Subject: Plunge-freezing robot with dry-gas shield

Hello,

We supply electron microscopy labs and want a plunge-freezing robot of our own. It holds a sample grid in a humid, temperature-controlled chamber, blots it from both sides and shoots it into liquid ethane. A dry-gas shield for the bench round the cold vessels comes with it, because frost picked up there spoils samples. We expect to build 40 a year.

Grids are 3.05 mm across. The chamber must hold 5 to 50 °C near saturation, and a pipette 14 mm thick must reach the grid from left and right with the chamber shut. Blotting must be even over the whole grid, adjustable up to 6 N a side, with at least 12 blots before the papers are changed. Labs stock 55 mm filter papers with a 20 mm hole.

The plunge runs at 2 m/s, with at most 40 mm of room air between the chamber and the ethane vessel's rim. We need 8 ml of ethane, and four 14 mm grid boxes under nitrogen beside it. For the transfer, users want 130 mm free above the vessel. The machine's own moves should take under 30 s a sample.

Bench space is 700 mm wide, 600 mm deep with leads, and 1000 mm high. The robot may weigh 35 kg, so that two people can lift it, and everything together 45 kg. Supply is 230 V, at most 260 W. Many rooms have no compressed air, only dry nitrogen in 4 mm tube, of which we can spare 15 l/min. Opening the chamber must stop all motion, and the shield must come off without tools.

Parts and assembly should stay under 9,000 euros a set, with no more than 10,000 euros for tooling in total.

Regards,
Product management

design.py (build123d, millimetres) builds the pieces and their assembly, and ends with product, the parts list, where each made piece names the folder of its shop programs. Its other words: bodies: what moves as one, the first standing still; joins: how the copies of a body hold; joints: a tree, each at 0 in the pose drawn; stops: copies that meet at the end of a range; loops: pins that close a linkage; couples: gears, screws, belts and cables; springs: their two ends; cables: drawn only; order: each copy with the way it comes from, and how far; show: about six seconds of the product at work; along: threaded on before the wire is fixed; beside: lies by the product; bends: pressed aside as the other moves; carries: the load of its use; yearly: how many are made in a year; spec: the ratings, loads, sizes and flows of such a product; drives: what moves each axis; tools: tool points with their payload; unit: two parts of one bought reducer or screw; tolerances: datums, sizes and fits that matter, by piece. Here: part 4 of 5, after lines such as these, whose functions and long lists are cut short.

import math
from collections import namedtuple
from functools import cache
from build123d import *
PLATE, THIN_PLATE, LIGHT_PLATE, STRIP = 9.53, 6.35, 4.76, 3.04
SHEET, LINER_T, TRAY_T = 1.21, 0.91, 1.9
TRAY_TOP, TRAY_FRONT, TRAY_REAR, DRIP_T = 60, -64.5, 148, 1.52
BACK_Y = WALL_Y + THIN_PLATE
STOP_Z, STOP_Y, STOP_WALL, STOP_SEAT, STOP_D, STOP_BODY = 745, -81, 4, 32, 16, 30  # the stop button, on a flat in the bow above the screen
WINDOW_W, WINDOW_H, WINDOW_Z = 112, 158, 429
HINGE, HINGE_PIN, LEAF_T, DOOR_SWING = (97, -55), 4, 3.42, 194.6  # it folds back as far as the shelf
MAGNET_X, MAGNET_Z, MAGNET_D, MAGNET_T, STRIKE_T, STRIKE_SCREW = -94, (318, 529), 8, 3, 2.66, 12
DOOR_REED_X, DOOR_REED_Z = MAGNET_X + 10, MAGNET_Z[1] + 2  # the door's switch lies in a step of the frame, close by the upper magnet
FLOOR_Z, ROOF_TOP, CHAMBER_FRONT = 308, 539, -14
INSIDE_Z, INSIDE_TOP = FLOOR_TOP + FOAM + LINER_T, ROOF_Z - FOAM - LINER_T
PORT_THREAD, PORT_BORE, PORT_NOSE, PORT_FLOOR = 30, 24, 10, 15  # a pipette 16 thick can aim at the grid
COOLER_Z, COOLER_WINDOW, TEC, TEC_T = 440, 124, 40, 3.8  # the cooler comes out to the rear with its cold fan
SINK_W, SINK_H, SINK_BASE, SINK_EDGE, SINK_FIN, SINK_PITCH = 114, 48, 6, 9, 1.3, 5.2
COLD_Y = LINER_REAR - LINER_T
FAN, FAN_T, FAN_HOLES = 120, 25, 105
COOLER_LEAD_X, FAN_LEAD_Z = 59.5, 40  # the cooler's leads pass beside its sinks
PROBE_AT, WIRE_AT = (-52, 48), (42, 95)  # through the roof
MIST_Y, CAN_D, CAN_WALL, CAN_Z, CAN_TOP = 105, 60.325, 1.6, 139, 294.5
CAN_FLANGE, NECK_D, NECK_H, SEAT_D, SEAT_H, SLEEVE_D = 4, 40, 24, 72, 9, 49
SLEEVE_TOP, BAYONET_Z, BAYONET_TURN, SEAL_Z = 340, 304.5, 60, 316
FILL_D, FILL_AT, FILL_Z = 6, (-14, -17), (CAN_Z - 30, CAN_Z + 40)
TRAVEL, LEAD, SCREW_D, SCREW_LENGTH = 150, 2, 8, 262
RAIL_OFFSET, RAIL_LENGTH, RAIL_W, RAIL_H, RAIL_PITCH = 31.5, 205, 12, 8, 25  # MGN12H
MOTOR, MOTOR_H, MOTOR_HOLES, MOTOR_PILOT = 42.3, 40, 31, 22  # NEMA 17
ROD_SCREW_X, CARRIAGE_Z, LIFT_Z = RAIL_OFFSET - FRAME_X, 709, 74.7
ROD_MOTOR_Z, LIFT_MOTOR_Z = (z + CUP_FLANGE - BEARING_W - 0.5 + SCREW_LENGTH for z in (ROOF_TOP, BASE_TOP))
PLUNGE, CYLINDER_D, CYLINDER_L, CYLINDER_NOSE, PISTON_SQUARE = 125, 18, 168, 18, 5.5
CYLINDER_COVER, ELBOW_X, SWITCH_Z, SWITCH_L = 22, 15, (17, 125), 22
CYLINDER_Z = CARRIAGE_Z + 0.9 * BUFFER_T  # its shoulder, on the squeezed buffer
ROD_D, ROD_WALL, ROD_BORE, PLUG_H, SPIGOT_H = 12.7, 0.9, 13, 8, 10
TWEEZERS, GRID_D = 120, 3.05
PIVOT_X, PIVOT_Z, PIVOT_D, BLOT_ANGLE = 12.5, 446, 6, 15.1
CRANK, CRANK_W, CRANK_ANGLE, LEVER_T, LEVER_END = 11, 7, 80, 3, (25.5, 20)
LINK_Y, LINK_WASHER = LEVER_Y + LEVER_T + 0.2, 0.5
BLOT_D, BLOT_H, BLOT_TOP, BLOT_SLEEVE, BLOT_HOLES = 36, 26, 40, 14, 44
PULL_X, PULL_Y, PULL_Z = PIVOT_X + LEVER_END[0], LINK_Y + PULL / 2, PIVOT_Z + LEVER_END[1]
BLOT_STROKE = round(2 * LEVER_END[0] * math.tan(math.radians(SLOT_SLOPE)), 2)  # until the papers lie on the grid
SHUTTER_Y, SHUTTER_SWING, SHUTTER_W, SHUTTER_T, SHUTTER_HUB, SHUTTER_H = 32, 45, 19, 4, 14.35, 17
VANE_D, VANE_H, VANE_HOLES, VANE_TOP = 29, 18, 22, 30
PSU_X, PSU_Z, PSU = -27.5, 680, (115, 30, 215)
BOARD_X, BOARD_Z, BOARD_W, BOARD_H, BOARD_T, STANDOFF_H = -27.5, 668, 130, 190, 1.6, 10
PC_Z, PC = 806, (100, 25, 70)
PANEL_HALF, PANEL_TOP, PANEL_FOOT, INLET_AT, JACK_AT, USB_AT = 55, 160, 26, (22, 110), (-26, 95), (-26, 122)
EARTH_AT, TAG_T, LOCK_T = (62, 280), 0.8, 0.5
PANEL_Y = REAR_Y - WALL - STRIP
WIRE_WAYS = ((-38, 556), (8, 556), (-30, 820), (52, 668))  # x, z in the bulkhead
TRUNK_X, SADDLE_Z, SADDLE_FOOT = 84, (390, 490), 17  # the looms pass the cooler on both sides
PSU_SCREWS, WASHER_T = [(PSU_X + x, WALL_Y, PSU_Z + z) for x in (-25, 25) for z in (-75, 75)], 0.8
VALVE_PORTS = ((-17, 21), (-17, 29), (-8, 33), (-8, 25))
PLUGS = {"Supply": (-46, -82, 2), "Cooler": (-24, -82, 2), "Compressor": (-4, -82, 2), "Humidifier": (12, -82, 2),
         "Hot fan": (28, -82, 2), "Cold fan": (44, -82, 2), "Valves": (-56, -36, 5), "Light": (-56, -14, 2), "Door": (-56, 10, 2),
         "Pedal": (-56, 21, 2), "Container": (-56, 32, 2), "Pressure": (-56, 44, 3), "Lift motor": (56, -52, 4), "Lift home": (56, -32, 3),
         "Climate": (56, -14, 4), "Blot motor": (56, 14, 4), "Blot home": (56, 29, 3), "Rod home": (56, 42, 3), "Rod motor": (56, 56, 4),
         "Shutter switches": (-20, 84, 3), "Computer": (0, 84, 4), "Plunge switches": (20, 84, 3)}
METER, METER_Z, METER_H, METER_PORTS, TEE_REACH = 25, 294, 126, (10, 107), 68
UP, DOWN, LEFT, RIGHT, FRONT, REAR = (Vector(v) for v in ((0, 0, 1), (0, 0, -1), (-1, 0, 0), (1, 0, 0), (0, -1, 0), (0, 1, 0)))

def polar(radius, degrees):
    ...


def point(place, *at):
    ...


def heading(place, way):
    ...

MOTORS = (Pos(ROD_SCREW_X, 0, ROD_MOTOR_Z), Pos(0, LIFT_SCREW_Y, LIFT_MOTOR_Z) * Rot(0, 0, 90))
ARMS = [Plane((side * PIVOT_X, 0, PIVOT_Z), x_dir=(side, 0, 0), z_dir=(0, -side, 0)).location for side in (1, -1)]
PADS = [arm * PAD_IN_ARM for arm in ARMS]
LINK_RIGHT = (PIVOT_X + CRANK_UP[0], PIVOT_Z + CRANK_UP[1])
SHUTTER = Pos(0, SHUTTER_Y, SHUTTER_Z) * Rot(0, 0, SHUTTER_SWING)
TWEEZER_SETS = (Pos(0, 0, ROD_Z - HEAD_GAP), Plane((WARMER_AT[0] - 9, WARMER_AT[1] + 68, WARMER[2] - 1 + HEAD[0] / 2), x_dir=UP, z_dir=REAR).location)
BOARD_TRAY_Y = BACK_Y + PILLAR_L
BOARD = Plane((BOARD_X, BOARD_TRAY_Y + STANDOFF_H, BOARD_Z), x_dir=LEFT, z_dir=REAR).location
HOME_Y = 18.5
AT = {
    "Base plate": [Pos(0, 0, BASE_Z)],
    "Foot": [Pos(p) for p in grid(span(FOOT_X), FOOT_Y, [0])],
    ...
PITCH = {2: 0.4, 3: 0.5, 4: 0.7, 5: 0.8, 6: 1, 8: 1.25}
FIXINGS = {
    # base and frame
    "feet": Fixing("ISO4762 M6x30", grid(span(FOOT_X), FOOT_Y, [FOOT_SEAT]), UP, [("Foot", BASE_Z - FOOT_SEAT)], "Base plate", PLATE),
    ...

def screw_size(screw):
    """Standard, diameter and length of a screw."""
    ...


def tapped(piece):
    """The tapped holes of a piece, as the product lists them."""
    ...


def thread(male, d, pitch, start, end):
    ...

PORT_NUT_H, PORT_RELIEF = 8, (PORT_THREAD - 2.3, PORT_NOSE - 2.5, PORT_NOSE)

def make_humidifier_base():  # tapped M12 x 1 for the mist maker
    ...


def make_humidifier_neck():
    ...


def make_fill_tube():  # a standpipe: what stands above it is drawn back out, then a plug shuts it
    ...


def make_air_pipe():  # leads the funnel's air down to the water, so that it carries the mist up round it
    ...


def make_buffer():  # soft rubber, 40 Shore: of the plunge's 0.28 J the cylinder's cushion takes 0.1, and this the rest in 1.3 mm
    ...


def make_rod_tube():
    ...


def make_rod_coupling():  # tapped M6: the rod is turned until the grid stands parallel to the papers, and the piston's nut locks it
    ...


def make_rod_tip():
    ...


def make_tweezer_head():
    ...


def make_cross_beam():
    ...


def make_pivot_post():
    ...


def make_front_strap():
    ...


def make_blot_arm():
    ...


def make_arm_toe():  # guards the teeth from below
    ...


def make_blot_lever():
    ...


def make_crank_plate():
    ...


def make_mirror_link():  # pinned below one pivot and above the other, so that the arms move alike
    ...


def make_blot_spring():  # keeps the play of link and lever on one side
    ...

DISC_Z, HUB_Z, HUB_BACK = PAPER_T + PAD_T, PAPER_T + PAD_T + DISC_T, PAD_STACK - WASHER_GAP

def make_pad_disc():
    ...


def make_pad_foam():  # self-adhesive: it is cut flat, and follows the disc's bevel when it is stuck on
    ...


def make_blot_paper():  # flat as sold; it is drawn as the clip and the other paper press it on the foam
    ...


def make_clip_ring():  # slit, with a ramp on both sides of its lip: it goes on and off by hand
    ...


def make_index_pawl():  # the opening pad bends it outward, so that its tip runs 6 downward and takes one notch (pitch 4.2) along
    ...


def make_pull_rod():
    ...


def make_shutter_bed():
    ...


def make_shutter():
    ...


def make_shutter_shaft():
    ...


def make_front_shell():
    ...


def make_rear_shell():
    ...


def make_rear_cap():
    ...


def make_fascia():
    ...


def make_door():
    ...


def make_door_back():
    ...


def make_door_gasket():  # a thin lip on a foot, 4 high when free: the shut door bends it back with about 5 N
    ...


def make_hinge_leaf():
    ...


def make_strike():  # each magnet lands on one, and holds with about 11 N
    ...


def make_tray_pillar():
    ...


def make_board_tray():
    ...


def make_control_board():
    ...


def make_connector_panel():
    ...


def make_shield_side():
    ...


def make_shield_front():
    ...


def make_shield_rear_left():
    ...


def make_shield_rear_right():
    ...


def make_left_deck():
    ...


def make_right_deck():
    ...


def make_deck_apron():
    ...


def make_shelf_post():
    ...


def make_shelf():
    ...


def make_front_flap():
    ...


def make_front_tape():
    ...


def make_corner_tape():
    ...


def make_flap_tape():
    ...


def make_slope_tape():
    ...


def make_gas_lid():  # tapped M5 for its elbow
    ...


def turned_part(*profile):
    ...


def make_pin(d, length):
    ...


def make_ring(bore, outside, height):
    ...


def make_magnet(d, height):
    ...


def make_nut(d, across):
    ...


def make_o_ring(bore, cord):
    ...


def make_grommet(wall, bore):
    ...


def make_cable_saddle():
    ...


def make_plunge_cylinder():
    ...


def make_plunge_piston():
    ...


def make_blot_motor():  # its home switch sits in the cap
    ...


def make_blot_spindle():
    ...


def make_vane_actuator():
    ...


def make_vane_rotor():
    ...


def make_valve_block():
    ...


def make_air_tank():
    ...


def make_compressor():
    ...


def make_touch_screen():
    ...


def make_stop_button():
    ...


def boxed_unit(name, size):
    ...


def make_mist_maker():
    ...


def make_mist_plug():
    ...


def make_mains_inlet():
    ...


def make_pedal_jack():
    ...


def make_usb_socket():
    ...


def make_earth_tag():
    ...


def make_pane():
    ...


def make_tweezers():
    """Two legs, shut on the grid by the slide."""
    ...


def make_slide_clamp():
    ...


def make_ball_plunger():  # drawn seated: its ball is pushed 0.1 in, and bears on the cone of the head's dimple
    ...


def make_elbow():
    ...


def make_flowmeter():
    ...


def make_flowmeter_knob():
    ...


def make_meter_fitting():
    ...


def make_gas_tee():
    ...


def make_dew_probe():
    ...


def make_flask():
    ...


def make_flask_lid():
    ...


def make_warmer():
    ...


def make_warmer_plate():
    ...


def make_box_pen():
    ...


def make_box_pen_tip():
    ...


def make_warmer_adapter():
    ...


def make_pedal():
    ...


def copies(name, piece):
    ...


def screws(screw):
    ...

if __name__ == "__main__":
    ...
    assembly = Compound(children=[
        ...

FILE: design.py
        *copies("Humidifier base", make_humidifier_base()),  # Humidifier base
        *copies("Humidifier neck", make_humidifier_neck()),  # Humidifier neck
        *copies("Bayonet pin", make_pin(3, 6)),  # Bayonet pin
        *copies("Neck seal", make_o_ring(36, 2.5)),  # Neck seal
        *copies("Mist maker", make_mist_maker()),  # Mist maker
        *copies("Mist plug", make_mist_plug()),  # Mist plug
        *copies("Fill tube", make_fill_tube()),  # Fill tube
        *copies("Fill plug", turned_part((0, -3), (FILL_D, -3), (FILL_D, 0), (FILL_D - 2, 0), (FILL_D - 2, 5), (0, 5))),  # Fill plug
        *copies("Air pipe", make_air_pipe()),  # Air pipe
        *copies("Cylinder dowel", make_pin(3, 14)),  # Cylinder dowel
        *copies("Buffer", make_buffer()),  # Buffer
        *copies("Plunge cylinder", make_plunge_cylinder()),  # Plunge cylinder
        *copies("Cylinder nut", make_nut(16, 24)),  # Cylinder nut
        *copies("Plunge piston", make_plunge_piston()),  # Plunge piston
        *copies("Piston nut", make_nut(6, 10)),  # Piston nut
        *copies("Rod coupling", make_rod_coupling()),  # Rod coupling
        *copies("Rod tube", make_rod_tube()),  # Rod tube
        *copies("Rod tip", make_rod_tip()),  # Rod tip
        *copies("Ball plunger", make_ball_plunger()),  # Ball plunger
        *copies("Tweezer head", make_tweezer_head()),  # Tweezer head
        *copies("Tweezers", make_tweezers()),  # Tweezers
        *copies("Slide clamp", make_slide_clamp()),  # Slide clamp
        *copies("Head pin", make_pin(2, 8)),  # Head pin
        *copies("Grid", turned_part((0, 0), (GRID_D, 0), (GRID_D, 0.1), (0, 0.1))),  # Grid
        *copies("Cross beam", make_cross_beam()),  # Cross beam
        *copies("Pivot post", make_pivot_post()),  # Pivot post
        *copies("Front strap", make_front_strap()),  # Front strap
        *copies("Steady washer", make_ring(5.3, 10, 1)),  # Steady washer
        *copies("Blot arm", make_blot_arm()),  # Blot arm
        *copies("Arm toe", make_arm_toe()),  # Arm toe
        *copies("Arm pin", make_pin(3, 10)),  # Arm pin
        *copies("Blot lever", make_blot_lever()),  # Blot lever
        *copies("Crank plate", make_crank_plate()),  # Crank plate
        *copies("Mirror link", make_mirror_link()),  # Mirror link
        *copies("Link washer", make_ring(3.2, 7, LINK_WASHER)),  # Link washer
        *copies("Blot spring", make_blot_spring()),  # Blot spring
        *copies("Pad disc", make_pad_disc()),  # Pad disc
        *copies("Pad foam", make_pad_foam()),  # Pad foam
        *copies("Blot paper", make_blot_paper()),  # Blot paper
        *copies("Clip ring", make_clip_ring()),  # Clip ring
        *copies("Friction ring", make_o_ring(4, 1)),  # Friction ring
        *copies("Index pawl", make_index_pawl()),  # Index pawl
        *copies("Blot motor", make_blot_motor()),  # Blot motor
        *copies("Blot spindle", make_blot_spindle()),  # Blot spindle
        *copies("Lock nut", make_nut(4, 7)),  # Lock nut
        *copies("Pull rod", make_pull_rod()),  # Pull rod
        *copies("Shutter bed", make_shutter_bed()),  # Shutter bed
        *copies("Shutter", make_shutter()),  # Shutter
        *copies("Shutter shaft", make_shutter_shaft()),  # Shutter shaft
        *copies("Shaft pin", make_pin(2, 6)),  # Shaft pin
        *copies("Vane actuator", make_vane_actuator()),  # Vane actuator
        *copies("Vane rotor", make_vane_rotor()),  # Vane rotor
        *copies("Front shell", make_front_shell()),  # Front shell
        *copies("Rear shell", make_rear_shell()),  # Rear shell
        *copies("Rear cap", make_rear_cap()),  # Rear cap
        *copies("Fascia", make_fascia()),  # Fascia
        *copies("Touch screen", make_touch_screen()),  # Touch screen
        *copies("Stop button", make_stop_button()),  # Stop button
        *copies("Stop nut", make_nut(STOP_D, 22)),  # Stop nut
        *copies("Door", make_door()),  # Door
        *copies("Door back", make_door_back()),  # Door back
        *copies("Door gasket", make_door_gasket()),  # Door gasket
        *copies("Pane", make_pane()),  # Pane
        *copies("Hinge leaf", make_hinge_leaf()),  # Hinge leaf
        *copies("Hinge pin", make_pin(HINGE_PIN, 14)),  # Hinge pin
        *copies("Hinge washer", make_ring(4.3, 9, 0.8)),  # Hinge washer
        *copies("Strike", make_strike()),  # Strike
        *copies("Door magnet", make_magnet(MAGNET_D, MAGNET_T)),  # Door magnet
        *copies("Power supply", boxed_unit("Power supply", PSU)),  # Power supply
        *copies("Supply washer", make_ring(4.3, 9, WASHER_T)),  # Supply washer
        *copies("Tray pillar", make_tray_pillar()),  # Tray pillar
        *copies("Board tray", make_board_tray()),  # Board tray
        *copies("Standoff", make_ring(3, 4.2, STANDOFF_H)),  # Standoff
        *copies("Control board", make_control_board()),  # Control board
        *copies("Computer", boxed_unit("Computer", PC)),  # Computer
        *copies("Valve block", make_valve_block()),  # Valve block
        *copies("Air tank", make_air_tank()),  # Air tank
        *copies("Compressor", make_compressor()),  # Compressor
        *copies("Connector panel", make_connector_panel()),  # Connector panel
        *copies("Mains inlet", make_mains_inlet()),  # Mains inlet
        *copies("Pedal jack", make_pedal_jack()),  # Pedal jack
        *copies("USB socket", make_usb_socket()),  # USB socket
        *copies("Earth tag", make_earth_tag()),  # Earth tag
        *copies("Lock washer", make_ring(4.3, 8, LOCK_T)),  # Lock washer
        *copies("Grommet", make_grommet(THIN_PLATE, 16)),  # Grommet
        *copies("Cable saddle", make_cable_saddle()),  # Cable saddle
        *copies("Roof grommet", make_grommet(PLATE, 5)),  # Roof grommet
        *copies("Tray grommet", make_grommet(DRIP_T, 5)),  # Tray grommet
        *copies("Shield side", make_shield_side()),  # Shield side
        *copies("Shield front", make_shield_front()),  # Shield front
        *copies("Shield rear left", make_shield_rear_left()),  # Shield rear left
        *copies("Shield rear right", make_shield_rear_right()),  # Shield rear right
        *copies("Left deck", make_left_deck()),  # Left deck
        *copies("Right deck", make_right_deck()),  # Right deck
        *copies("Deck apron", make_deck_apron()),  # Deck apron
        *copies("Shelf post", make_shelf_post()),  # Shelf post
        *copies("Shelf", make_shelf()),  # Shelf
        *copies("Front flap", make_front_flap()),  # Front flap
        *copies("Front tape", make_front_tape()),  # Front tape
        *copies("Slope tape", make_slope_tape()),  # Slope tape
        *copies("Corner tape", make_corner_tape()),  # Corner tape
        *copies("Flap tape", make_flap_tape()),  # Flap tape
        *copies("Gas lid", make_gas_lid()),  # Gas lid
        *copies("Elbow", make_elbow()),  # Elbow
        *copies("Flowmeter", make_flowmeter()),  # Flowmeter
        *copies("Flowmeter knob", make_flowmeter_knob()),  # Flowmeter knob
        *copies("Meter fitting", make_meter_fitting()),  # Meter fitting
        *copies("Gas tee", make_gas_tee()),  # Gas tee
        *copies("Dew probe", make_dew_probe()),  # Dew probe
        *copies("Flask", make_flask()),  # Flask
        *copies("Flask lid", make_flask_lid()),  # Flask lid
        *copies("Warmer", make_warmer()),  # Warmer
        *copies("Warmer plate", make_warmer_plate()),  # Warmer plate
        *copies("Box pen", make_box_pen()),  # Box pen
        *copies("Box pen tip", make_box_pen_tip()),  # Box pen tip
        *copies("Warmer adapter", make_warmer_adapter()),  # Warmer adapter
        *copies("Pedal", make_pedal()),  # Pedal
        *screws("ISO10642 M3x10"),  # Countersunk screw M3x10
        *screws("ISO10642 M3x16"),  # Countersunk screw M3x16
        *screws("ISO10642 M4x20"),  # Countersunk screw M4x20
        *screws("ISO10642 M5x20"),  # Countersunk screw M5x20
        *screws("ISO4762 M2x5"),  # Cap screw M2x5
        *screws("ISO4762 M3x8"),  # Cap screw M3x8
        *screws("ISO4762 M3x10"),  # Cap screw M3x10
        *screws("ISO4762 M3x12"),  # Cap screw M3x12
        *screws("ISO4762 M3x25"),  # Cap screw M3x25
        *screws("ISO4762 M3x35"),  # Cap screw M3x35
        *screws("ISO4762 M4x16"),  # Cap screw M4x16
        *screws("ISO4762 M4x35"),  # Cap screw M4x35
        *screws("ISO4762 M5x16"),  # Cap screw M5x16
        *screws("ISO4762 M5x20"),  # Cap screw M5x20
        *screws("ISO4762 M6x30"),  # Cap screw M6x30
        *screws("ISO4762 M8x25"),  # Cap screw M8x25
        *screws("ISO7380 M3x6"),  # Button screw M3x6
        *screws("ISO7380 M3x8"),  # Button screw M3x8
        *screws("ISO7380 M3x12"),  # Button screw M3x12
        *screws("ISO7380 M3x14"),  # Button screw M3x14
        *screws("ISO7380 M4x8"),  # Button screw M4x8
        *screws("ISO7380 M4x10"),  # Button screw M4x10
        *screws("ISO7380 M4x12"),  # Button screw M4x12
        *screws("ISO7380 M4x12 black"),  # Button screw M4x12 black
        *screws("ISO7380 M4x16"),  # Button screw M4x16
        *screws("ISO7380 M4x20"),  # Button screw M4x20
        *screws("ISO7380 M5x6"),  # Button screw M5x6
        *screws("SHOULDER10 M3x6"),  # Pad axle M3x6
        *screws("SHOULDER3.4 M3x8"),  # Link screw M3x8
        *screws("SHOULDER3.4 M3x10"),  # Link screw M3x10
        *screws("TAPPING 2.9x9.5"),  # Tapping screw 2.9x9.5
        *screws("TAPPING 4.2x19"),  # Tapping screw 4.2x19
    ])

# ---------------------------------------------------------------- the product
SCREW_WORDS = {"ISO4762": "Cap screw", "ISO7380": "Button screw", "ISO10642": "Countersunk screw", "TAPPING": "Tapping screw",
               "SHOULDER3.4": "Link screw", "SHOULDER10": "Pad axle"}
ALU, ALU_SHEET, STAINLESS, POM = "aluminium 6061-T6", "aluminium 5052-H32", "stainless steel 304", "acetal (POM)"
WHITE, BLACK, GREY, CREAM, MESH = "#f1eeea paint", "#1b1b1c paint", "#45454a paint", "#e6dfc2 plastic", "#b4b3b8 plastic"
DARK = "#18181a plastic"


def screw_name(screw):
    standard, _, size = screw.partition(" ")
    return f"{SCREW_WORDS[standard]} {size}"


def each(*names):
    """All copies of these pieces."""
    return [f"{name}-{k + 1}" for name in names for k in range(len(AT[name]))]


def fixed(*keys):
    """The copies of the screws of these fixings."""
    found, count = [], {}
    for key, f in FIXINGS.items():
        first = count.get(f.screw, 0)
        count[f.screw] = first + len(f.seats)
        found += [f"{screw_name(f.screw)}-{first + k + 1}" for k in range(len(f.seats)) if key in keys]
    return found


def made(material, finish, *names, **more):
    return {name: {"folder": name.lower().replace(" ", "_"), "material": material, "finish": finish, **more} for name in names}


def bought(what, finish, material, grams, **more):
    return {"bought": what, "finish": finish, "material": material, "grams": grams, **more}


def along_z(male, d, pitch, z0, z1):
    return [thread(male, d, pitch, (0, 0, z0), (0, 0, z1))]


def screw_piece(screw):
    standard, d, length = screw_size(screw)
    if standard.startswith("SHOULDER"):
        return bought(f"shoulder screw 4 x {standard[8:]}, M3", "stainless steel", STAINLESS, 1.5, threads=along_z(True, d, PITCH[d], 0, -length))
    return {"bought": " ".join(screw.split()[:2]), "finish": "blackened steel" if "black" in screw else "stainless steel"}


STEPPER = "NEMA 17 stepper 1.7 A 0.42 N m with lead screw Tr8 x 2 and nut"
GUIDE = "miniature linear guide MGN12H, 205 long, with end stops"
PLUNGER = "air cylinder 12 x 125, double acting, non-rotating, cushioned, with two reed switches"
BLOTTER = "captive stepper linear actuator 36, 0.45 A, stroke 12.7, 0.025 a step, with home switch"
VANE = "rotary vane air actuator, size 10, with adjustable stops and two end switches"
MIST = "ultrasonic mist maker 24 V 16 W with level sensor and sealing ring"
FORCEPS = "clamping tweezers with slide"
STOP_BUTTON = "latching emergency stop button 16, head 29, with break contact and panel nut"
METER_NAME = "float flowmeter 2 to 20 l/min with needle valve"
FLASK_NAME, WARMER_NAME, PEN_NAME = "vacuum flask 470 ml", "slide warmer 24 V 20 W with thermostat and thermal fuse", "grid box pen"

PIECES = {
    **made("mild steel S235", "zinc steel", "Base plate", "Strike"),
    **made(ALU, WHITE, "Upright", "Floor plate"),
    **made(ALU, "aluminium", "Bulkhead", "Shell lug", "Side frame", "Top plate", "Roof plate", "Motor plate", "Bearing cup", "Rod carriage",
           "Lift carriage",
           "Hot sink", "Cold block", "Front strap", "Tray pillar", "Tray spacer", "Spider", "Spider leg"),
    **made(ALU, "#1c1c1e anodised", "Foot", "Port nut", "Lift arm", "Lift ring", "Cross beam", "Pull rod", "Cold sink"),
    **made(ALU_SHEET, "aluminium", "Board tray", "Connector panel"),
    **made(STAINLESS, "stainless steel", "Splash plate", "Drip tray", "Lift apron", "Humidifier can", "Humidifier base", "Humidifier neck",
           "Rod tube", "Rod coupling",
           "Support post", "Rod tip", "Pivot post", "Shutter shaft", "Hinge leaf", "Blot spring"),
    **made(STAINLESS, "#2b2c2e paint", "Liner floor", "Liner wall", "Liner roof"),
    **made("stainless spring steel 301", "stainless steel", "Index pawl", flexible=True),
    **made("brass C360", "brass", "Ethane cup", "Tweezer head"),
    **made(POM, CREAM, "Blot arm", "Arm toe", "Clip ring", "Mirror link", "Shutter", "Rod bush"),
    **made("ABS", CREAM, "Pad disc"),
    **made("rubber NBR", "black rubber", "Sole", "Port membrane", "Buffer"),
    **made(POM, "#f4f3ee plastic", "Gas lid"),
    **made("ABS", DARK, "Side port", "Door frame", "Door back"),
    **made("ABS V0", "#f1eeea plastic", "Front shell", "Rear shell", "Rear cap"),
    **made("PA12", BLACK, "Fascia", "Door"),
    **made("PA12", GREY, "Right cheek", "Left cheek", "Rear skirt"),
    **made("PA12", DARK, "Holder", "Shutter bed", "Droplet cover", "Air pipe"),
    **made("PA12", "#a9a9ab plastic", "Humidifier seat"),
    **made("PA12", CREAM, "Blot lever", "Crank plate"),
    **made("PA12", "#eaf0e2 paint", "Nitrogen bath"),
    **made("PA12", "#12a070 plastic", "Cup collar"),
    **made("foam", "#8c8c8c foam", "Floor foam", "Roof foam", "Side foam", "Rear foam", "Holder mat", "Pad foam", "Duct ring", "Cooler foam",
           "Module foam", "Air baffle"),
    **made("foam", "#18181a foam", "Bath jacket"),
    **made("acrylic", MESH, "Shield side", "Shield front", "Shield rear left", "Shield rear right"),
    **made("acrylic", "clear", "Left deck", "Right deck", "Deck apron", "Shelf post", "Shelf", "Fill tube"),
    **made("PET", "#a9a8ae plastic", "Front flap", flexible=True),
    **made("PET", "#cdbba2 plastic", "Front tape", "Slope tape", "Corner tape", "Flap tape"),
    **made("FR4", "green", "Control board"),
    "Rail": bought(GUIDE, "steel", "bearing steel 100Cr6", 133),
    "Rail block": bought(GUIDE, "steel", "bearing steel 100Cr6", 54, threads=tapped("Rail block")),
    "Stepper": bought(STEPPER, "blackened steel", "steel", 230, threads=tapped("Stepper")),
    "Lead screw": bought(STEPPER, "stainless steel", STAINLESS, 150),
    "Lead nut": bought(STEPPER, "brass", "brass", 14),
    "Bearing outer": {"bought": "BEARING 688"},
    "Bearing inner": {"bought": "BEARING 688"},
    "Home switch": bought("inductive proximity switch 24 V NPN, 8 x 24", DARK, "PBT", 8),
    "Reed switch": bought("reed switch, flat, 24 V 0.5 A", DARK, "PBT", 3),
    "Plunge cylinder": bought(PLUNGER, "aluminium", "aluminium", 85, threads=along_z(True, 16, 1.5, 0, -CYLINDER_NOSE)),
    "Plunge piston": bought(PLUNGER, "stainless steel", STAINLESS, 42, threads=along_z(True, 6, 1, 5, -11)),
    "Blot motor": bought(BLOTTER, "zinc steel", "steel", 95),
    "Blot spindle": bought(BLOTTER, "stainless steel", STAINLESS, 12, threads=along_z(True, 4, 0.7, 4, -8)),
    "Blot paper": bought("filter paper 55 with a hole of 20", "#dcd8d0 paper", "card", 0.2, flexible=True),
    "Door gasket": bought("self-adhesive lip seal, 6 wide, for a gap of 3", "black rubber", "silicone", 7),
    "Fill plug": bought("tube plug 4", "clear", "silicone", 0.2),
    "Vane actuator": bought(VANE, "aluminium", "aluminium", 24),
    "Vane rotor": bought(VANE, "stainless steel", STAINLESS, 6),
    "Valve block": bought("manifold with two 5/3 closed-centre solenoid valves 24 V 1 W, throttles and pressure sensor",
                          "#2f5f9e plastic", "aluminium", 220),
    "Air tank": bought("air reservoir 0.1 l, 16 bar", "stainless steel", STAINLESS, 230),

    "Compressor": bought("diaphragm compressor 24 V 36 W, 4 bar, with pressure switch and relief valve", "aluminium", "aluminium", 620),
    "Peltier module": bought("Peltier module 40 x 40, 12 V 5 A, sealed", "white ceramic", "ceramic", 24),
    "Cut-out": bought("thermal cut-out 75 C, 10 A, sealed", "white plastic", "PBT", 2),
    "Fan": bought("fan 120 x 25, 24 V 3 W, sealed", DARK, "PBT", 160),
    "Chamber light": bought("LED bar 24 V 2 W, IP67", "white plastic", "PC", 10),
    "Climate probe": bought("humidity and temperature probe, I2C, M12", "stainless steel", STAINLESS, 25, threads=along_z(True, 12, 1, 0, -12)),
    "Mist maker": bought(MIST, "stainless steel", STAINLESS, 70, threads=along_z(True, 12, 1, 0, -SPIGOT_H - CAN_FLANGE)),
    "Mist plug": bought("push-pull plug, 2 poles", "chrome", "brass", 18),
    "Power supply": bought("enclosed power supply 110 to 230 V, 24 V 350 W", "aluminium", "aluminium", 760, threads=tapped("Power supply")),
    "Computer": bought("fanless embedded computer 5 V 10 W", "blackened steel", "aluminium", 260, threads=tapped("Computer")),
    "Touch screen": bought("touch monitor 6.5 inch, 5 V 4 W", "#a6cdee plastic", "glass", 330),
    "Stop button": bought(STOP_BUTTON, "#c0281e plastic", "PA6", 16, threads=along_z(True, STOP_D, 1, 0, -16)),
    "Stop nut": bought(STOP_BUTTON, DARK, "PA6", 2, threads=along_z(False, STOP_D, 1, 0, STOP_D / 2)),
    "Mains inlet": bought("IEC C14 inlet with two-pole switch, filter and fuse T2A", DARK, "PA6", 60),
    "Pedal jack": {"bought": "JACK 5.5x2.1"},
    "USB socket": bought("USB A panel socket, M16", DARK, "PA6", 8, threads=along_z(True, 16, 1, 0, -18)),
    "Earth tag": bought("crimp ring terminal M4", "brass", "copper", 1),
    "Pedal": bought("foot switch 24 V", DARK, "ABS", 180),
    "Standoff": {"bought": "STANDOFF M3x10"},
    "Grommet": bought("cable grommet 20, bore 16, for 6.35 plate", "black rubber", "rubber", 2),
    "Roof grommet": bought("cable grommet 20, bore 5, for 9.5 plate", "black rubber", "rubber", 5),
    "Tray grommet": bought("cable grommet 20, bore 5, for 1.5 sheet", "black rubber", "rubber", 2),
    "Cable saddle": bought("cable saddle 20 x 22, for M4", "white plastic", "PA6", 2),
    "Neck seal": {"bought": "ORING 36x2.5", "material": "rubber EPDM"},
    "Pane": bought("toughened glass 124 x 170 x 4", "clear", "glass", 210),
    "Door magnet": {"bought": "MAGNET 8x3"},
    "Holder magnet": {"bought": "MAGNET 10x3"},
    **{name: {"bought": size} for name, size in (("Hinge pin", "ISO2338 4x14"), ("Frame dowel", "ISO2338 4x14"), ("Cylinder dowel", "ISO2338 3x14"),
                                                 ("Cylinder nut", "ISO4035 M16x1.5"), ("Supply washer", "ISO7089 M4"))},
    # in the wet: A2
    **{name: {"bought": size, "finish": "stainless steel", "material": STAINLESS}
       for name, size in (("Bayonet pin", "ISO2338 3x6"), ("Head pin", "ISO2338 2x8"), ("Shaft pin", "ISO2338 2x6"), ("Arm pin", "ISO2338 3x10"),
                          ("Lock nut", "ISO4035 M4"), ("Piston nut", "ISO4035 M6"), ("Link washer", "ISO7089 M3"), ("Steady washer", "ISO7089 M5"))},
    "Friction ring": {"bought": "ORING 4x1", "material": "rubber EPDM"},
    "Lock washer": {"bought": "toothed lock washer M4", "finish": "zinc steel", "material": "spring steel"},
    "Hinge washer": {"bought": "NYLON M4"},
    "Ball plunger": bought("spring ball plunger M3 x 7, stroke 0.5, 5 N", "stainless steel", STAINLESS, 0.3, threads=along_z(True, 3, 0.5, 0, 7)),
    "Tweezers": bought(FORCEPS, "stainless steel", STAINLESS, 12, flexible=True),
    "Slide clamp": bought(FORCEPS, DARK, "PA6", 1),
    "Grid": {"bought": "copper grid 3.05", "finish": "copper", "material": "copper", "prop": True},
    "Elbow": bought("push-in elbow M5, tube 4", DARK, "PBT", 5, threads=along_z(True, 5, 0.8, 0, -4.5)),
    "Flowmeter": bought(METER_NAME, "clear", "acrylic", 90,
                        threads=tapped("Flowmeter") + [thread(False, 5, 0.8, (0, METER, z), (0, METER - 6, z)) for z in METER_PORTS]),
    "Flowmeter knob": bought(METER_NAME, DARK, "ABS", 12),
    "Meter fitting": bought("push-in fitting M5, tube 4", "#3f8fd8 plastic", "PBT", 3, threads=along_z(True, 5, 0.8, 0, -4)),
    "Gas tee": bought("push-in tee with stem, tube 4", "#3f8fd8 plastic", "PBT", 4),
    "Dew probe": bought("dew point probe 10 x 60, USB", "stainless steel", STAINLESS, 20),
    # Flask, warmer and pen are the user's tools, which the shield only houses
    "Flask": bought(FLASK_NAME, "stainless steel", STAINLESS, 260, prop=True),
    "Flask lid": bought(FLASK_NAME, "stainless steel", STAINLESS, 90, prop=True),
    "Warmer": bought(WARMER_NAME, DARK, "ABS", 420, prop=True),
    "Warmer plate": bought(WARMER_NAME, "#b9b8b5 paint", "aluminium", 170, prop=True),
    "Warmer adapter": bought("desk power adapter 24 V 24 W", DARK, "ABS", 130, prop=True),
    "Box pen": bought(PEN_NAME, "white plastic", POM, 12, prop=True),
    "Box pen tip": bought(PEN_NAME, "brass", "brass", 10, prop=True),
    **{screw_name(f.screw): screw_piece(f.screw) for f in FIXINGS.values()},
}
PIECES["Side port"]["threads"] = along_z(True, PORT_THREAD, 1.5, 0, PORT_RELIEF[1])
PIECES["Port nut"]["threads"] = along_z(False, PORT_THREAD, 1.5, 0, PORT_NUT_H)

BODIES = {
    "frame": ["Base plate-1"],
    "carriage": ["Rod carriage-1", "Rail block-1", "Lead nut-1", *each("Plunge cylinder", "Cylinder nut", "Cylinder dowel", "Buffer"),
                 *fixed("rod block", "rod nut")],
    "carriage screw": ["Lead screw-1", "Bearing inner-1"],
    "rod": [*each("Rod tube", "Plunge piston", "Piston nut", "Rod coupling", "Rod tip", "Ball plunger", "Grid"), "Tweezer head-1", "Tweezers-1",
            "Slide clamp-1", "Head pin-1"],
    "lift": [*each("Lift carriage", "Lift arm", "Lift apron", "Lift ring", "Holder", "Holder mat", "Nitrogen bath", "Cup collar", "Ethane cup"),
             "Rail block-2", "Lead nut-2", "Reed switch-1", *each("Holder magnet", "Bath jacket"),
             *fixed("lift block", "lift nut", "lift arm 1", "lift arm 2", "lift apron", "lift ring", "container switch")],
    "lift screw": ["Lead screw-2", "Bearing inner-2"],
    "pull rod": [*each("Pull rod", "Blot spindle", "Lock nut"), *fixed("pull rod")],
    "right arm": ["Blot arm-1", "Arm toe-1", *each("Arm pin")[:3], "Blot lever-1", "Link washer-1", "Friction ring-1",
                  *fixed("lever", "link right", "axle right")],
    "left arm": ["Blot arm-2", "Arm toe-2", *each("Arm pin")[3:], "Crank plate-1", "Link washer-2", "Friction ring-2",
                 *fixed("crank plate", "link left", "axle left")],
    "link": ["Mirror link-1"],
    "right pad": ["Pad disc-1", "Pad foam-1", "Blot paper-1", "Clip ring-1"],
    "left pad": ["Pad disc-2", "Pad foam-2", "Blot paper-2", "Clip ring-2"],
    "shutter": [*each("Shutter", "Shutter shaft", "Shaft pin", "Vane rotor"), *fixed("shutter")],
    "door": [*each("Door", "Door back", "Door gasket", "Pane", "Door magnet"), *fixed("door back")],
}


def joined(kind, *pairs):
    """Joins between pieces; a name without a number is the piece's first copy."""
    return [[*(n if n[-1].isdigit() else n + "-1" for n in pair), kind] for pair in pairs]


def both(a, b):
    return [(f"{a}-{k}", f"{b}-{k}") for k in (1, 2)]


JOINS = [
    *joined("press", *both("Bearing outer", "Bearing cup"), *both("Head pin", "Tweezer head"), ("Shaft pin", "Shutter shaft"),
            *both("Hinge pin", "Hinge leaf"),
            *[(n, "Humidifier neck") for n in each("Bayonet pin")], *[(n, "Board tray") for n in each("Standoff")]),
    *joined("press", *[(n, "Bulkhead") for n in each("Frame dowel")],
            *zip(each("Frame dowel"), ["Floor plate", "Floor plate", "Roof plate", "Roof plate", *each("Side frame")])),
    *joined("press", *[(n, "Rod carriage") for n in each("Cylinder dowel")],
            *[(n, "Spider") for n in each("Spider leg")], *[(n, f"Blot arm-{1 + k // 3}") for k, n in enumerate(each("Arm pin"))],
            ("Arm pin-3", "Arm toe-1"), ("Arm pin-6", "Arm toe-2")),
    *joined("press", *both("Bearing inner", "Lead screw")),  # a push fit: the motor's own bearings take the thrust
    *joined("press", ("Gas tee", "Meter fitting-2"), ("Mist plug", "Mist maker")),  # pushed in by hand, and held by a collet or a latch
    *joined("press", ("Fill plug", "Fill tube")),
    *joined("snap", ("Tweezer head", "Ball plunger"), *both("Clip ring", "Pad disc")),
    *joined("clamp", ("Tweezers", "Grid")),
    *joined("weld", ("Liner wall", "Liner floor")),  # TIG, from outside
    # epoxy or retaining compound
    *joined("glue", ("Rod tube", "Rod tip"), ("Rod tube", "Rod coupling"), ("Humidifier can", "Humidifier base"),
            ("Humidifier can", "Humidifier neck"), *both("Tweezers", "Tweezer head"),
            ("Bearing cup-1", "Roof plate"), ("Bearing cup-2", "Base plate"), *[(n, "Cross beam") for n in each("Pivot post")],
            *[(n, "Liner wall") for n in each("Port nut")], *[(n, "Door") for n in each("Door magnet")],
            *[(n, "Holder") for n in each("Holder magnet")]),
    # silicone, or an adhesive backing
    *joined("glue", ("Fill tube", "Humidifier base"), ("Droplet cover", "Humidifier seat"), ("Floor foam", "Floor plate"),
            ("Liner floor", "Floor foam"), ("Rear foam", "Bulkhead"),
            ("Liner roof", "Roof foam"), ("Liner roof", "Liner wall"), ("Chamber light", "Liner roof"),
            *[(n, "Liner wall") for n in each("Side foam")],
            *both("Port membrane", "Side port"), ("Pane", "Door"), ("Door gasket", "Door back"), ("Holder mat", "Holder"),
            *[(n, "Door frame") for n in each("Liner floor", "Liner wall", "Liner roof")], ("Door back", "Door"), *both("Pad foam", "Pad disc"),
            *[(n, "Holder") for n in each("Bath jacket")], ("Module foam", "Hot sink"), ("Cooler foam", "Module foam"), ("Air baffle", "Bulkhead"),
            *zip(each("Duct ring"), ["Fan-2", *each("Duct ring")]), *zip(each("Sole"), each("Foot"))),
    # heat-conducting adhesive
    *joined("glue", *[(n, other) for n in each("Peltier module") for other in ("Hot sink", "Cold block")], ("Cut-out-1", "Cold block"),
            ("Cut-out-2", "Hot sink")),
    # solvent cement, ABS to ABS and acrylic to acrylic
    *joined("glue", ("Rear cap", "Rear shell")),
    *joined("glue", *[(n, "Shield front") for n in each("Shield side")],
            *[(n, "Shield side-1") for n in ("Shield rear left", "Left deck")], *[(n, "Shield side-2") for n in ("Shield rear right", "Right deck")],
            ("Left deck", "Shield rear left"), ("Right deck", "Shield rear right"), ("Deck apron", "Left deck"), ("Deck apron", "Right deck"),
            *[(n, other) for n in each("Shelf post") for other in ("Right deck", "Shelf")]),
    # pressure-sensitive acrylic transfer adhesive, 0.05 thick, rolled on to the PET film's back
    *joined("glue", ("Front flap", "Shield front"), ("Flap tape", "Front flap"), ("Front tape", "Shield front"), *both("Slope tape", "Shield side"),
            *both("Corner tape", "Shield side")),
    # neutral-cure silicone
    *joined("glue", ("Dew probe", "Deck apron")),
    *joined("rests", ("Holder", "Lift ring"), ("Nitrogen bath", "Holder mat"), ("Cup collar", "Nitrogen bath"), ("Ethane cup", "Cup collar"),
            ("Tweezer head-2", "Warmer plate"), ("Slide clamp-2", "Warmer plate"), ("Box pen", "Warmer plate"), ("Box pen tip", "Warmer plate")),
]


def joint(name, kind, on, moves, at, axis, limits=None, **more):
    return {"name": name, "type": kind, "on": on, "moves": moves, "at": list(at), "axis": list(axis), **({"range": limits} if limits else {}), **more}


ROD_UP = {"after": {"plunge": PLUNGE}}
JOINTS = [
    joint("carriage", "slide", "frame", "carriage", point(AT["Rail block"][0], RAIL_H, 0, 0), UP, [-TRAVEL, 0]),
    joint("carriage screw", "hinge", "frame", "carriage screw", MOTORS[0].position, UP),
    joint("plunge", "slide", "carriage", "rod", (0, 0, CARRIAGE_Z), UP, [0, PLUNGE]),
    joint("lift", "slide", "frame", "lift", point(AT["Rail block"][1], RAIL_H, 0, 0), UP, [0, TRAVEL]),
    joint("lift screw", "hinge", "frame", "lift screw", MOTORS[1].position, UP),
    joint("blot", "slide", "frame", "pull rod", (PULL_X, PULL_Y, ROOF_TOP), DOWN, [0, BLOT_STROKE], **ROD_UP),
    joint("right arm", "hinge", "frame", "right arm", ARMS[0].position, REAR, [0, BLOT_ANGLE]),
    joint("left arm", "hinge", "frame", "left arm", ARMS[1].position, FRONT, [0, BLOT_ANGLE]),
    joint("mirror link", "hinge", "right arm", "link", (LINK_RIGHT[0], LINK_Y + LEVER_T / 2, LINK_RIGHT[1]), REAR),
    joint("right pad", "hinge", "right arm", "right pad", point(PADS[0], 0, 0, HUB_Z), heading(PADS[0], DOWN),
          holds_by=["Friction ring-1", "Pad disc-1"]),
    joint("left pad", "hinge", "left arm", "left pad", point(PADS[1], 0, 0, HUB_Z), heading(PADS[1], UP), holds_by=["Friction ring-2", "Pad disc-2"]),
    joint("shutter", "hinge", "frame", "shutter", SHUTTER.position, DOWN, [0, SHUTTER_SWING], **ROD_UP),  # its stops are the actuator's
    joint("door", "hinge", "frame", "door", (*HINGE, WINDOW_Z), UP, [0, DOOR_SWING]),
]


def put(names, way, travel, **more):
    return {"put": [n if n[-1].isdigit() or n[0] == "@" else n + "-1" for n in ([names] if isinstance(names, str) else names)], "from": list(way),
            "travel": travel, **more}


def lead(names, *moves, **more):
    """A step of several straight moves, from the place outward."""
    return {"put": put(names, UP, 0)["put"], "path": [list(move) for move in moves], **more}


def first(name):
    return {"put": [name if name[-1].isdigit() else name + "-1"]}


def screw_in(*keys, clear=4):
    return [put(fixed(key), -FIXINGS[key].way, screw_size(FIXINGS[key].screw)[2] + clear) for key in keys]


def group(name, *steps):
    return {"group": name, "steps": list(steps)}


def axis_steps(k, name, away):
    slid = {f"Rail block-{k}": [0, 0, (2 * k - 3) * TRAVEL / 2]}
    return [put([f"Rail-{k}", f"Rail block-{k}"], away, 30), *screw_in(name + " rail", clear=8), put(fixed(name + " rail end"), away, 22, aside=slid),
            put(f"Home switch-{k}", away, 20), *screw_in(name + " home"),
            put(name.capitalize() + " carriage", away, 30), *screw_in(name + " block"), put(f"Lead nut-{k}", UP, 15), *screw_in(name + " nut"),
            put(f"Motor plate-{k}", away, 20), *screw_in(name + " motor plate"),
            put([f"Stepper-{k}", f"Lead screw-{k}"], UP, 300), *screw_in(name + " motor")]


def cup_steps(k):
    return [put(f"Bearing cup-{k}", UP, 15), put([f"Bearing outer-{k}", f"Bearing inner-{k}"], UP, 15)]


def arm_group(k, side, plate, screw):
    out = heading(PADS[k - 1], DOWN)
    *pins, toe_pin = each("Arm pin")[3 * k - 3:3 * k]
    return group(side + " arm", first(f"Blot arm-{k}"), put(pins, FRONT, 15), put(toe_pin, out, 12), put(f"Arm toe-{k}", out, 12),
                 put(f"Friction ring-{k}", out, 12), put(f"Pad disc-{k}", out, 25), *screw_in("axle " + side),
                 put(f"Pad foam-{k}", out, 20), put(plate, REAR, 20), *screw_in(screw))


def tweezer_steps(k, travel):
    at = TWEEZER_SETS[k - 1]
    return [put([f"Tweezers-{k}", f"Slide clamp-{k}"], heading(at, DOWN), travel),
            lead(f"Head pin-{k}", heading(at, RIGHT) * 12, heading(at, FRONT) * 60)]


ORDER = [
    # base and lift
    first("Base plate"), *cup_steps(2), put(each("Upright"), UP, 20), *screw_in("uprights"), put("Bulkhead", UP, 850), *screw_in("bulkhead"),
    put(each("Shell lug"), FRONT, 30), *screw_in("lugs"), put("Right cheek", RIGHT, 70), put("Left cheek", LEFT, 70),
    *screw_in("cheeks", "cheek tops"),
    put("Rear skirt", UP, 40), *screw_in("skirt"), put(each("Foot"), DOWN, 20), *screw_in("feet"), put(each("Sole"), DOWN, 10),
    *axis_steps(2, "lift", REAR), put("Splash plate", FRONT, 40), *screw_in("splash plate"),
    put(each("Tray spacer"), UP, 30), group("tray", first("Drip tray"), put("Tray grommet", UP, 10)), lead("@tray", UP * 25, FRONT * 260),
    *screw_in("drip tray"),
    group("right lift arm", first("Lift arm-2"), put("Reed switch-1", LEFT, 15), *screw_in("container switch")),
    put("Lift arm-1", FRONT, 250), put("@right lift arm", FRONT, 250), *screw_in("lift arm 1", "lift arm 2"),
    put("Lift apron", UP, 60), *screw_in("lift apron"),
    # chamber
    put("Floor plate", FRONT, 200), *screw_in("floor on uprights", "floor"), put(each("Frame dowel")[:2], REAR, 20),
    put("Humidifier seat", DOWN, 50), *screw_in("humidifier seat"),
    put("Rear foam", FRONT, 20), put("Floor foam", UP, 240),
    group("liner", first("Liner floor"), put("Liner wall", UP, 20), put("Port nut-1", RIGHT, 20), put("Port nut-2", LEFT, 20)),
    put("@liner", UP, 220),
    put("Droplet cover", UP, 30), put("Shutter bed", UP, 40), *screw_in("bed"), put("Shutter", UP, 30),
    arm_group(1, "right", "Blot lever", "lever"), arm_group(2, "left", "Crank plate", "crank plate"),
    group("arms", {"put": ["@right arm"]}, put("Blot spring", LEFT, 20), put("@left arm", LEFT, 40), put(each("Link washer"), REAR, 20),
          put("Mirror link", REAR, 20), *screw_in("link right", "link left")),
    group("blotter", first("Cross beam"), put(each("Pivot post"), FRONT, 20), put(each("Support post"), UP, 150), *screw_in("beam"),
          put("@arms", FRONT, 50), put("Front strap", FRONT, 20), *screw_in("strap"), put("Steady washer", FRONT, 10), *screw_in("steady"),
          put("Index pawl-1", RIGHT, 20), put("Index pawl-2", LEFT, 20), *screw_in("pawls right", "pawls left")),
    put("@blotter", UP, 230), *screw_in("post feet"), put("Side foam-1", LEFT, 40), put("Side foam-2", RIGHT, 40),
    group("ceiling", first("Liner roof"), put("Chamber light", DOWN, 20), put("Roof foam", UP, 20)), put("@ceiling", UP, 40),
    # the rod's screw axis is built on the roof plate at the bench, where an anvil backs the bearing's inner ring through its cup
    group("roof", first("Roof plate"), *cup_steps(1), put("Rod bush-2", UP, 50), put("Roof grommet", UP, 20),
          put(each("Side frame"), UP, 20), *screw_in("frames on roof"), *axis_steps(1, "rod", RIGHT)),
    put("@roof", UP, 360), *screw_in("roof", "frames", "post heads"), put(each("Frame dowel")[2:], REAR, 20), put("Climate probe", UP, 80),
    put(each("Grommet"), REAR, 20), put("Power supply", REAR, 30), put(each("Supply washer"), FRONT, 10), *screw_in("supply"),
    put(each("Tray pillar"), REAR, 20), *screw_in("pillars"),
    # drives on the roof
    group("shutter drive", {"put": ["Vane actuator-1", "Vane rotor-1"]}, put("Shutter shaft", DOWN, 20), put("Shaft pin", RIGHT, 12)),
    put("@shutter drive", UP, 230), *screw_in("vane", "shutter"),
    group("blot drive", {"put": ["Blot motor-1", "Blot spindle-1"]}, put("Lock nut", DOWN, 20), put("Pull rod", DOWN, 20)),
    put("@blot drive", UP, 100), *screw_in("blot motor", "pull rod"),
    *[lead(f"{n}-{k}", heading(PADS[k - 1], DOWN) * 6, FRONT * 100) for k in (1, 2) for n in ("Blot paper", "Clip ring")],
    # the cylinder from above, the rod from below; then the bushes are set to the rod
    put(each("Cylinder dowel"), UP, 20), put("Buffer", UP, 20), put(["Plunge cylinder", "Plunge piston"], UP, 340),
    lead("Cylinder nut", DOWN * 30, FRONT * 60, aside={"Plunge piston-1": [0, 0, PLUNGE]}), lead("Piston nut", DOWN * 15, FRONT * 60),
    group("rod", first("Rod tube"), put("Rod tip", DOWN, 20), put("Ball plunger", DOWN, 15), put("Rod coupling", UP, 20)),
    lead("@rod", DOWN * 265, FRONT * 200), put("Rod bush-1", DOWN, 50), *screw_in("floor bush", "roof bush"),
    put("Tweezer head", FRONT, 60), *tweezer_steps(1, 135), put("Grid", DOWN, 10), put("Top plate", UP, 30), *screw_in("top plate"),
    # the cooler goes in from the rear as one unit
    group("cold block", first("Cold block"), put("Cut-out-1", LEFT, 10)),
    group("cooler", first("Hot sink"), put("Cut-out-2", RIGHT, 10), *[put(n, FRONT, 20) for n in each("Peltier module")],
          put("Module foam", FRONT, 20), put("@cold block", FRONT, 20), put("Cooler foam", FRONT, 30), put("Cold sink", FRONT, 20),
          *screw_in("cold sink"), put("Fan-1", FRONT, 20), *screw_in("cold fan")),
    put("@cooler", REAR, 170), *screw_in("hot sink"), put("Fan-2", REAR, 30), *screw_in("hot fan"), *[put(n, REAR, 10) for n in each("Duct ring")],
    # electrics and air
    put("Air baffle", REAR, 80), put(each("Cable saddle"), REAR, 30), *screw_in("saddles"),
    put("Valve block", REAR, 40), *screw_in("valves"), put("Air tank", REAR, 60), *screw_in("tank"),
    group("electronics", first("Board tray"), put(each("Standoff"), FRONT, 15), put("Computer", REAR, 20), *screw_in("computer"),
          put("Control board", REAR, 20), *screw_in("board")),
    put("@electronics", REAR, 40), *screw_in("board tray"), put("Compressor", UP, 40), *screw_in("compressor", clear=90), put("Earth tag", UP, 30),
    put("Lock washer", UP, 30), *screw_in("earth"),
    put("Connector panel", UP, 40), *screw_in("panel"), put("Mains inlet", REAR, 50), *screw_in("inlet"), put(["Pedal jack", "USB socket"], REAR, 30),
    # door and covers
    group("doorway", first("Door frame"), put(each("Strike"), FRONT, 10), *screw_in("strikes"), put("Reed switch-2", UP, 15),
          *screw_in("door switch")),
    put("@doorway", FRONT, 40), *screw_in("door frame"),
    group("lower hinge", first("Hinge leaf-1"), put("Hinge pin-1", UP, 20), put("Hinge washer", UP, 20)), put("@lower hinge", DOWN, 30),
    *screw_in("lower hinge"),
    group("door", first("Door"), put("Pane", REAR, 40), put(each("Door magnet"), REAR, 10), put("Door back", REAR, 20), *screw_in("door back"),
          put("Door gasket", REAR, 10)),
    lead("@door", UP * 14, FRONT * 80),
    group("upper hinge", first("Hinge leaf-2"), put("Hinge pin-2", DOWN, 20)), put("@upper hinge", UP, 30), *screw_in("upper hinge"),
    group("fascia", first("Fascia"), put("Touch screen", REAR, 80), *screw_in("screen"), put("Stop button", FRONT, 40),
          put("Stop nut", REAR, 30)),
    put("@fascia", FRONT, 80),
    *screw_in("fascia 1", "fascia 2"),
    put("Front shell", UP, 600), *screw_in("front shell"),
    put("Side port-1", LEFT, 50), put("Side port-2", RIGHT, 50), put("Port membrane-1", LEFT, 40), put("Port membrane-2", RIGHT, 40),
    group("rear cover", first("Rear shell"), put("Rear cap", UP, 20)), put("@rear cover", REAR, 220),
    *screw_in("rear shell 1", "rear shell 2", "rear shell", "rear cap"),
    # lift ring and humidifier
    lead("Lift ring", UP * 30, FRONT * 200), *screw_in("lift ring"),
    group("humidifier", first("Humidifier base"), put("Mist maker", UP, 50), put("Fill tube", DOWN, 60), put("Humidifier can", UP, 60),
          put("Air pipe", UP, 160), *screw_in("air pipe"),
          put("Humidifier neck", UP, 45), put("Bayonet pin-1", LEFT, 10), put("Bayonet pin-2", RIGHT, 10), put("Neck seal", UP, 15)),
    lead("@humidifier", DOWN * 26, FRONT * 60, LEFT * 40, FRONT * 200, turn={"at": [0, MIST_Y, 0], "axis": list(UP), "angle": -BAYONET_TURN}),
    lead("Mist plug", DOWN * 10, FRONT * 22, UP * 4, FRONT * 200), lead("Fill plug", DOWN * 8, FRONT * 200),
    # cryogen set, shield and bench
    group("container", first("Holder"), put(each("Holder magnet"), DOWN, 10), put(each("Bath jacket"), UP, 40),
          *[put(n, UP, 60) for n in ("Holder mat", "Nitrogen bath", "Cup collar", "Ethane cup")]),
    lead("@container", UP * 10, FRONT * 200),
    group("shield", first("Shield front"), put("Shield side-1", LEFT, 20), put("Shield side-2", RIGHT, 20),
          put(["Shield rear left", "Shield rear right"], REAR, 20),
          put(["Left deck", "Right deck"], UP, 20), put("Deck apron", UP, 20), put("Dew probe", FRONT, 20), put("Front flap", FRONT, 10),
          put("Front tape", UP, 20), put(each("Slope tape"), UP, 20), put(each("Corner tape", "Flap tape"), FRONT, 10),
          put(each("Shelf post"), UP, 20), put("Shelf", UP, 20), put(each("Gas lid"), UP, 20), *screw_in("lid 1", "lid 2"),
          put(each("Elbow"), UP, 20),
          put(["Flowmeter", "Flowmeter knob"], RIGHT, 30), *screw_in("flowmeter"), put(each("Meter fitting"), REAR, 20), put("Gas tee", REAR, 30)),
    put("@shield", FRONT, 420),
    lead(["Flask", "Flask lid"], UP * 5, FRONT * 235, UP * 300), lead(["Warmer", "Warmer plate"], UP * 195, FRONT * 400),
    group("spare tweezers", first("Tweezer head-2"), *tweezer_steps(2, 20)),
    *[lead(n, UP * 130, FRONT * 400) for n in ("@spare tweezers", ["Box pen", "Box pen tip"])], put(["Pedal", "Warmer adapter"], UP, 300),
    group("spider", first("Spider"), put(each("Spider leg"), DOWN, 10)), put("@spider", UP, 300),
]


# ---------------------------------------------------------------- cables and air lines, inside the covers
def run(d, finish, *corners, bend=None, on=("frame", 0)):
    """A cable along straight runs, its corners rounded. "on": the body that carries its first corners, and how many."""
    points = [Vector(c) for c in corners]
    ways = [(b - a).normalized() for a, b in zip(points, points[1:])]
    room = [(b - a).length / (1 + (0 < k < len(ways) - 1)) - 0.3 for k, (a, b) in enumerate(zip(points, points[1:]))]
    through = [(0, points[0], ways[0])]
    for k, (p, a, b) in enumerate(zip(points[1:], ways, ways[1:])):
        back = min((bend or 4 * d) * math.tan(math.radians(a.get_angle(b)) / 2), *room[k:k + 2])
        through += [(k + 1, p - a * back, a), (k + 1, p + b * back, b)]
    through.append((len(ways), points[-1], ways[-1]))
    return {"d": d, "finish": finish, "through": [[on[0] if k < on[1] else "frame", list(p), list(way)] for k, p, way in through]}


def twin(d, *corners, **more):
    """A red and a black wire side by side."""
    aside = Vector(1, 1, 1) * (0.36 * d)
    return [run(d, colour, *[Vector(c) + aside * side for c in corners], **more) for colour, side in ((RED_WIRE, 1), (DARK, -1))]


PLUG_H_BOARD, RED_WIRE, LEAD_WIRE, HOSE, GAS_TUBE = 7, "#c0281e plastic", "#3a3a3c plastic", "#3f8fd8 plastic", "#e4e8ee plastic"


def to_plug(name, y, x=None, z=None):
    """The last corners of a cable: in the plane y, from a lane x or a level z, across to its plug on the board."""
    px, py, pz = point(BOARD, *PLUGS[name][:2], BOARD_T + PLUG_H_BOARD)
    return [*[(x, y, pz)] * (x is not None), *[(px, y, z)] * (z is not None), (px, y, pz), (px, py, pz)]


def way(k, dx=0, dz=0, front=128, rear=170):
    """Two corners that lead through a grommet of the bulkhead, from the front."""
    x, z = WIRE_WAYS[k]
    return [(x + dx, front, z + dz), (x + dx, rear, z + dz)]


def to_supply(x, level):
    """From a level up into a terminal of the power supply."""
    return [(x, BACK_Y + PSU[1] - 6, z) for z in (level, PSU_Z - PSU[2] / 2 + 12)]


def trunk(x, y, level):
    """Two corners that lead up through the baffle, and the saddles on one side of the cooler."""
    return [(x, y, LIFT_MOTOR_Z - 18), (x, y, level)]


def from_module(dz, y):
    """A Peltier lead: out through the foam's channel, then back beside the hot sink."""
    return [(x, v, COOLER_Z + dz) for x, v in ((TEC / 2, BACK_Y - TEC_T / 2), (COOLER_LEAD_X, BACK_Y - TEC_T / 2), (COOLER_LEAD_X, y))]


def air_line(port, spot, *corners, **more):
    """From an air drive through the bulkhead, down into a port of the valve block."""
    x, y, z = point(AT["Valve block"][0], *VALVE_PORTS[port], 30)
    dx, dz = polar(4, spot)
    level = WIRE_WAYS[3][1] + dz
    return run(4, HOSE, *corners, way(3, dx, dz)[0], (WIRE_WAYS[3][0] + dx, BACK_Y + 4, level), (x, y, level), (x, y, z), **more)


INLET_Y, SOCKET_Y, TANK_Y = PANEL_Y + STRIP - 34, MOTOR / 2 + 6, BACK_Y + 22
ROD_SOCKET, LIFT_SOCKET = (point(motor, 0, SOCKET_Y, MOTOR_H - 6.5) for motor in MOTORS)
TAG, ELBOWS = point(AT["Earth tag"][0], 0, -12, 4), [point(at, 0, 7, 17) for at in AT["Elbow"]]
TEE, HOT_CUT_OUT = point(AT["Gas tee"][0], 0, TEE_REACH, 0), point(AT["Cut-out"][1], -1.75, 3.75, 10)
PC_Y, PC_PORT_Z = BOARD_TRAY_Y + TRAY_T + PC[1] - 12, PC_Z - PC[2] / 2 + 6

# The looms are tied into their saddles. They are drawn as straight runs with round corners, without their plugs
# Rails: mains 230 V 1.3 A through the inlet's switch and fuse (T4A for 110 V) to the power supply;
# 24 V 14.6 A from it to the board, where a 7.5 A fuse feeds the cooler and a 5 A fuse the rest. Behind that one each branch has its own:
# drives and compressor 2 A slow each, converter 1.5 A, mist maker 1 A, and 0.5 A each for valves with cold fan, hot fan with light, and switches;
# 5 V 3 A from the board's converter to its controller, the computer and the screen. Air: 4 bar from the compressor and its tank.
# Rod, lift and blot steppers: an A4988 module each, on "Rod motor", "Lift motor" and "Blot motor", with their switches on the "home" plugs.
# 0.6 A a phase keeps the screws' thrust to 125 N. The blot force is set on the screen, as steps past the papers' touch: 14 steps give about 7 N.
# Plunge and shutter: a closed-centre valve each; four coils, each on a MOSFET, on "Valves". Without current both axes stay where they are.
# Their ends are sensed on "Plunge switches" and "Shutter switches", and the air on "Pressure"; no stroke starts before these agree.
# Compressor 1.5 A, mist maker 0.7 A, both fans and the light: a MOSFET and a plug each.
# The two Peltier modules lie in series with a cut-out on each side, 5 A, on a MOSFET and a reversing relay ("Cooler").
# Other inputs: "Climate", "Container" and "Pedal". The door's switch and the stop button lie in series on "Door",
# and hold the relay that feeds steppers, valves and cold fan:
CABLES = [
    # mains: live, neutral and earth
    *[run(2.6, colour, (x, INLET_Y, 118), (x, 263, 118), (x, 263, 200), (lane, 225, 240), *trunk(lane, 160, 520), *to_supply(end, 552))
      for colour, x, lane, end in (("#6b4226 plastic", INLET_AT[0] - 7, -82, -64), ("#2a5fc0 plastic", INLET_AT[0] + 7, -78, -56))],
    run(2.6, "#9fbf2a plastic", (INLET_AT[0], INLET_Y, 96), (INLET_AT[0], 265, 96), (TAG[0], 265, 96), (TAG[0], 265, TAG[2])),
    run(2.6, "#9fbf2a plastic", (TAG[0], 270, TAG[2]), (TAG[0] + 4, 280, 160), (-86, 236, 228), *trunk(-86, 160, 520), *to_supply(-72, 552)),
    *[run(3, colour, *to_supply(point(BOARD, *PLUGS["Supply"][:2], 0)[0] + dx, 535)[::-1],
          *[(x + dx, y, z) for x, y, z in to_plug("Supply", 246, z=535)])
      for colour, dx in ((RED_WIRE, 2.5), (DARK, -2.5))],
    # screw axes
    run(4, LEAD_WIRE, ROD_SOCKET, (ROD_SOCKET[0], 70, ROD_SOCKET[2]), *way(2, -3, -3, 110, 192), (-84, 192, 817), (-84, 192, 868), (-84, 250, 868),
        *to_plug("Rod motor", 250)),
    run(3, LEAD_WIRE, point(AT["Home switch"][0], 3.5, 4, 6), (-58, 50, 732), (-45, 90, 823), *way(2, -3, 3, 125, 199), (-76, 199, 823),
        (-76, 199, 864), (-76, 262, 864), *to_plug("Rod home", 262, x=-70)),
    run(4, LEAD_WIRE, LIFT_SOCKET, (-89, *LIFT_SOCKET[1:]), (-89, 172, SADDLE_Z[0] - 25), (-89, 172, 516), *to_plug("Lift motor", 250, z=516)),
    run(3, LEAD_WIRE, point(AT["Home switch"][1], 3.5, 0, 12), (-HOME_Y, BACK_Y + 3.5, 274), *trunk(-83.5, 172, 524),
        (-90, 262, 524), *to_plug("Lift home", 262)),
    *twin(1.2, point(AT["Reed switch"][0], 11, 0, 2.2), (55.8, 163, 67.5), (55.8, 163, 122), (84, 163, 122), (97, 225, 215), *trunk(90, 161, 512),
          (100, 176, 512), (84, 262, 512), *to_plug("Container", 262, x=84), on=("lift", 4)),
    # chamber
    run(4, LEAD_WIRE, (*PROBE_AT, ROOF_TOP + 14), (*PROBE_AT, 590), (-41, 126, 590), *way(0, -3, 0, 126, 196), (-41, 196, 526), (-47, 274, 526),
        *to_plug("Climate", 274, x=-50)),
    *twin(1.2, *[point(AT["Reed switch"][1], x, 0, z) for x, z in ((11, 2.2), (17, 2.2), (17, 11))], (-98, 40, 542), (-90, 112, 574), (-35, 112, 574),
          *way(0, 3, 0, 135, 168), (-35, 168, 528), (-33, 284, 528), *to_plug("Door", 284, x=-33)),
    # the stop button's lead is spliced into the door switch's
    *twin(1.2, point(AT["Stop button"][0], 0, 0, -STOP_BODY), (0, -35, STOP_Z), (DOOR_REED_X, -35, STOP_Z), (DOOR_REED_X, -20, STOP_Z),
          point(AT["Reed switch"][1], 0, 0, 6)),
    *twin(1.5, (WIRE_AT[0], 69, INSIDE_TOP - 3), (*WIRE_AT, INSIDE_TOP - 3), (*WIRE_AT, 556),
          *way(1, 3, 0, 120, 167), (11, 167, 542), (50, 240, 542), *to_plug("Light", 240, x=50)),
    *twin(1.5, *[(-COOLER_LEAD_X, y, COOLER_Z + FAN_LEAD_Z) for y in (COLD_Y - SINK_H, 190)], (-COOLER_LEAD_X, 190, 509),
          *to_plug("Cold fan", 240, z=509)),
    *twin(1.5, (-34, BACK_Y + SINK_H + 14, COOLER_Z + FAN / 2), (-34, BACK_Y + SINK_H + 14, 522), *to_plug("Hot fan", 246, z=522)),
    *[run(1.6, RED_WIRE, (-TEC / 2, BACK_Y - TEC_T / 2, z), (-29, BACK_Y - TEC_T / 2, z), (-29, COLD_Y + 8, z), (-TEC / 2 - 3.5, COLD_Y + 8, z))
      for z in (COOLER_Z - 4, COOLER_Z + 4)],
    run(1.6, RED_WIRE, *from_module(2.5, BACK_Y + 14), bend=4.8),
    run(1.6, RED_WIRE, HOT_CUT_OUT, (*HOT_CUT_OUT[:2], 520), *[(x + 2.5, y, z) for x, y, z in to_plug("Cooler", 258.5, z=520)]),
    run(1.6, DARK, *from_module(-2.5, 187.5), (COOLER_LEAD_X, 187.5, 516),
        *[(x - 2.5, y, z) for x, y, z in to_plug("Cooler", 253.5, z=516)], bend=4.8),
    # blot motor, and the switches of shutter and plunge
    run(4, LEAD_WIRE, *[(PULL_X, PULL_Y + 13, z) for z in (ROOF_TOP + BLOT_H, 590)], (-2, 75, 590), *way(1, -3.5, -2, 112, 194), (4.5, 194, 533),
        (-56, 256, 533), *to_plug("Blot motor", 256, x=-56)),
    run(3, LEAD_WIRE, *[(PULL_X, PULL_Y, z) for z in (ROOF_TOP + BLOT_TOP, 602)], (PULL_X, 40, 602), (-2, 86, 602), *way(1, -2.5, 3.5, 118, 200),
        (5.5, 200, 539), (-62, 268, 539), *to_plug("Blot home", 268, x=-62)),
    run(3, LEAD_WIRE, *[(0, SHUTTER_Y, z) for z in (ROOF_TOP + VANE_TOP, 614)], (8, 96, 614), *way(1, 2.5, 4.5, 128, 190), (10.5, 190, 546),
        (44, 246, 546), *to_plug("Shutter switches", 246, x=44)),
    run(2, LEAD_WIRE, *[(0, -9.5, CYLINDER_Z + z) for z in (SWITCH_Z[0] + SWITCH_L, SWITCH_Z[1])], on=("carriage", 2)),
    run(3, LEAD_WIRE, *[(x, y, CYLINDER_Z + SWITCH_Z[1] + 18) for x, y in ((3, -9.5), (24, -9.5), (24, 48))], (-12, 62, 785),
        (-28.5, 92, 845), *way(2, 1.5, 5.3, 128, 170), (-47.5, 170, 864), (-47.5, 248, 864), *to_plug("Plunge switches", 248), on=("carriage", 3)),
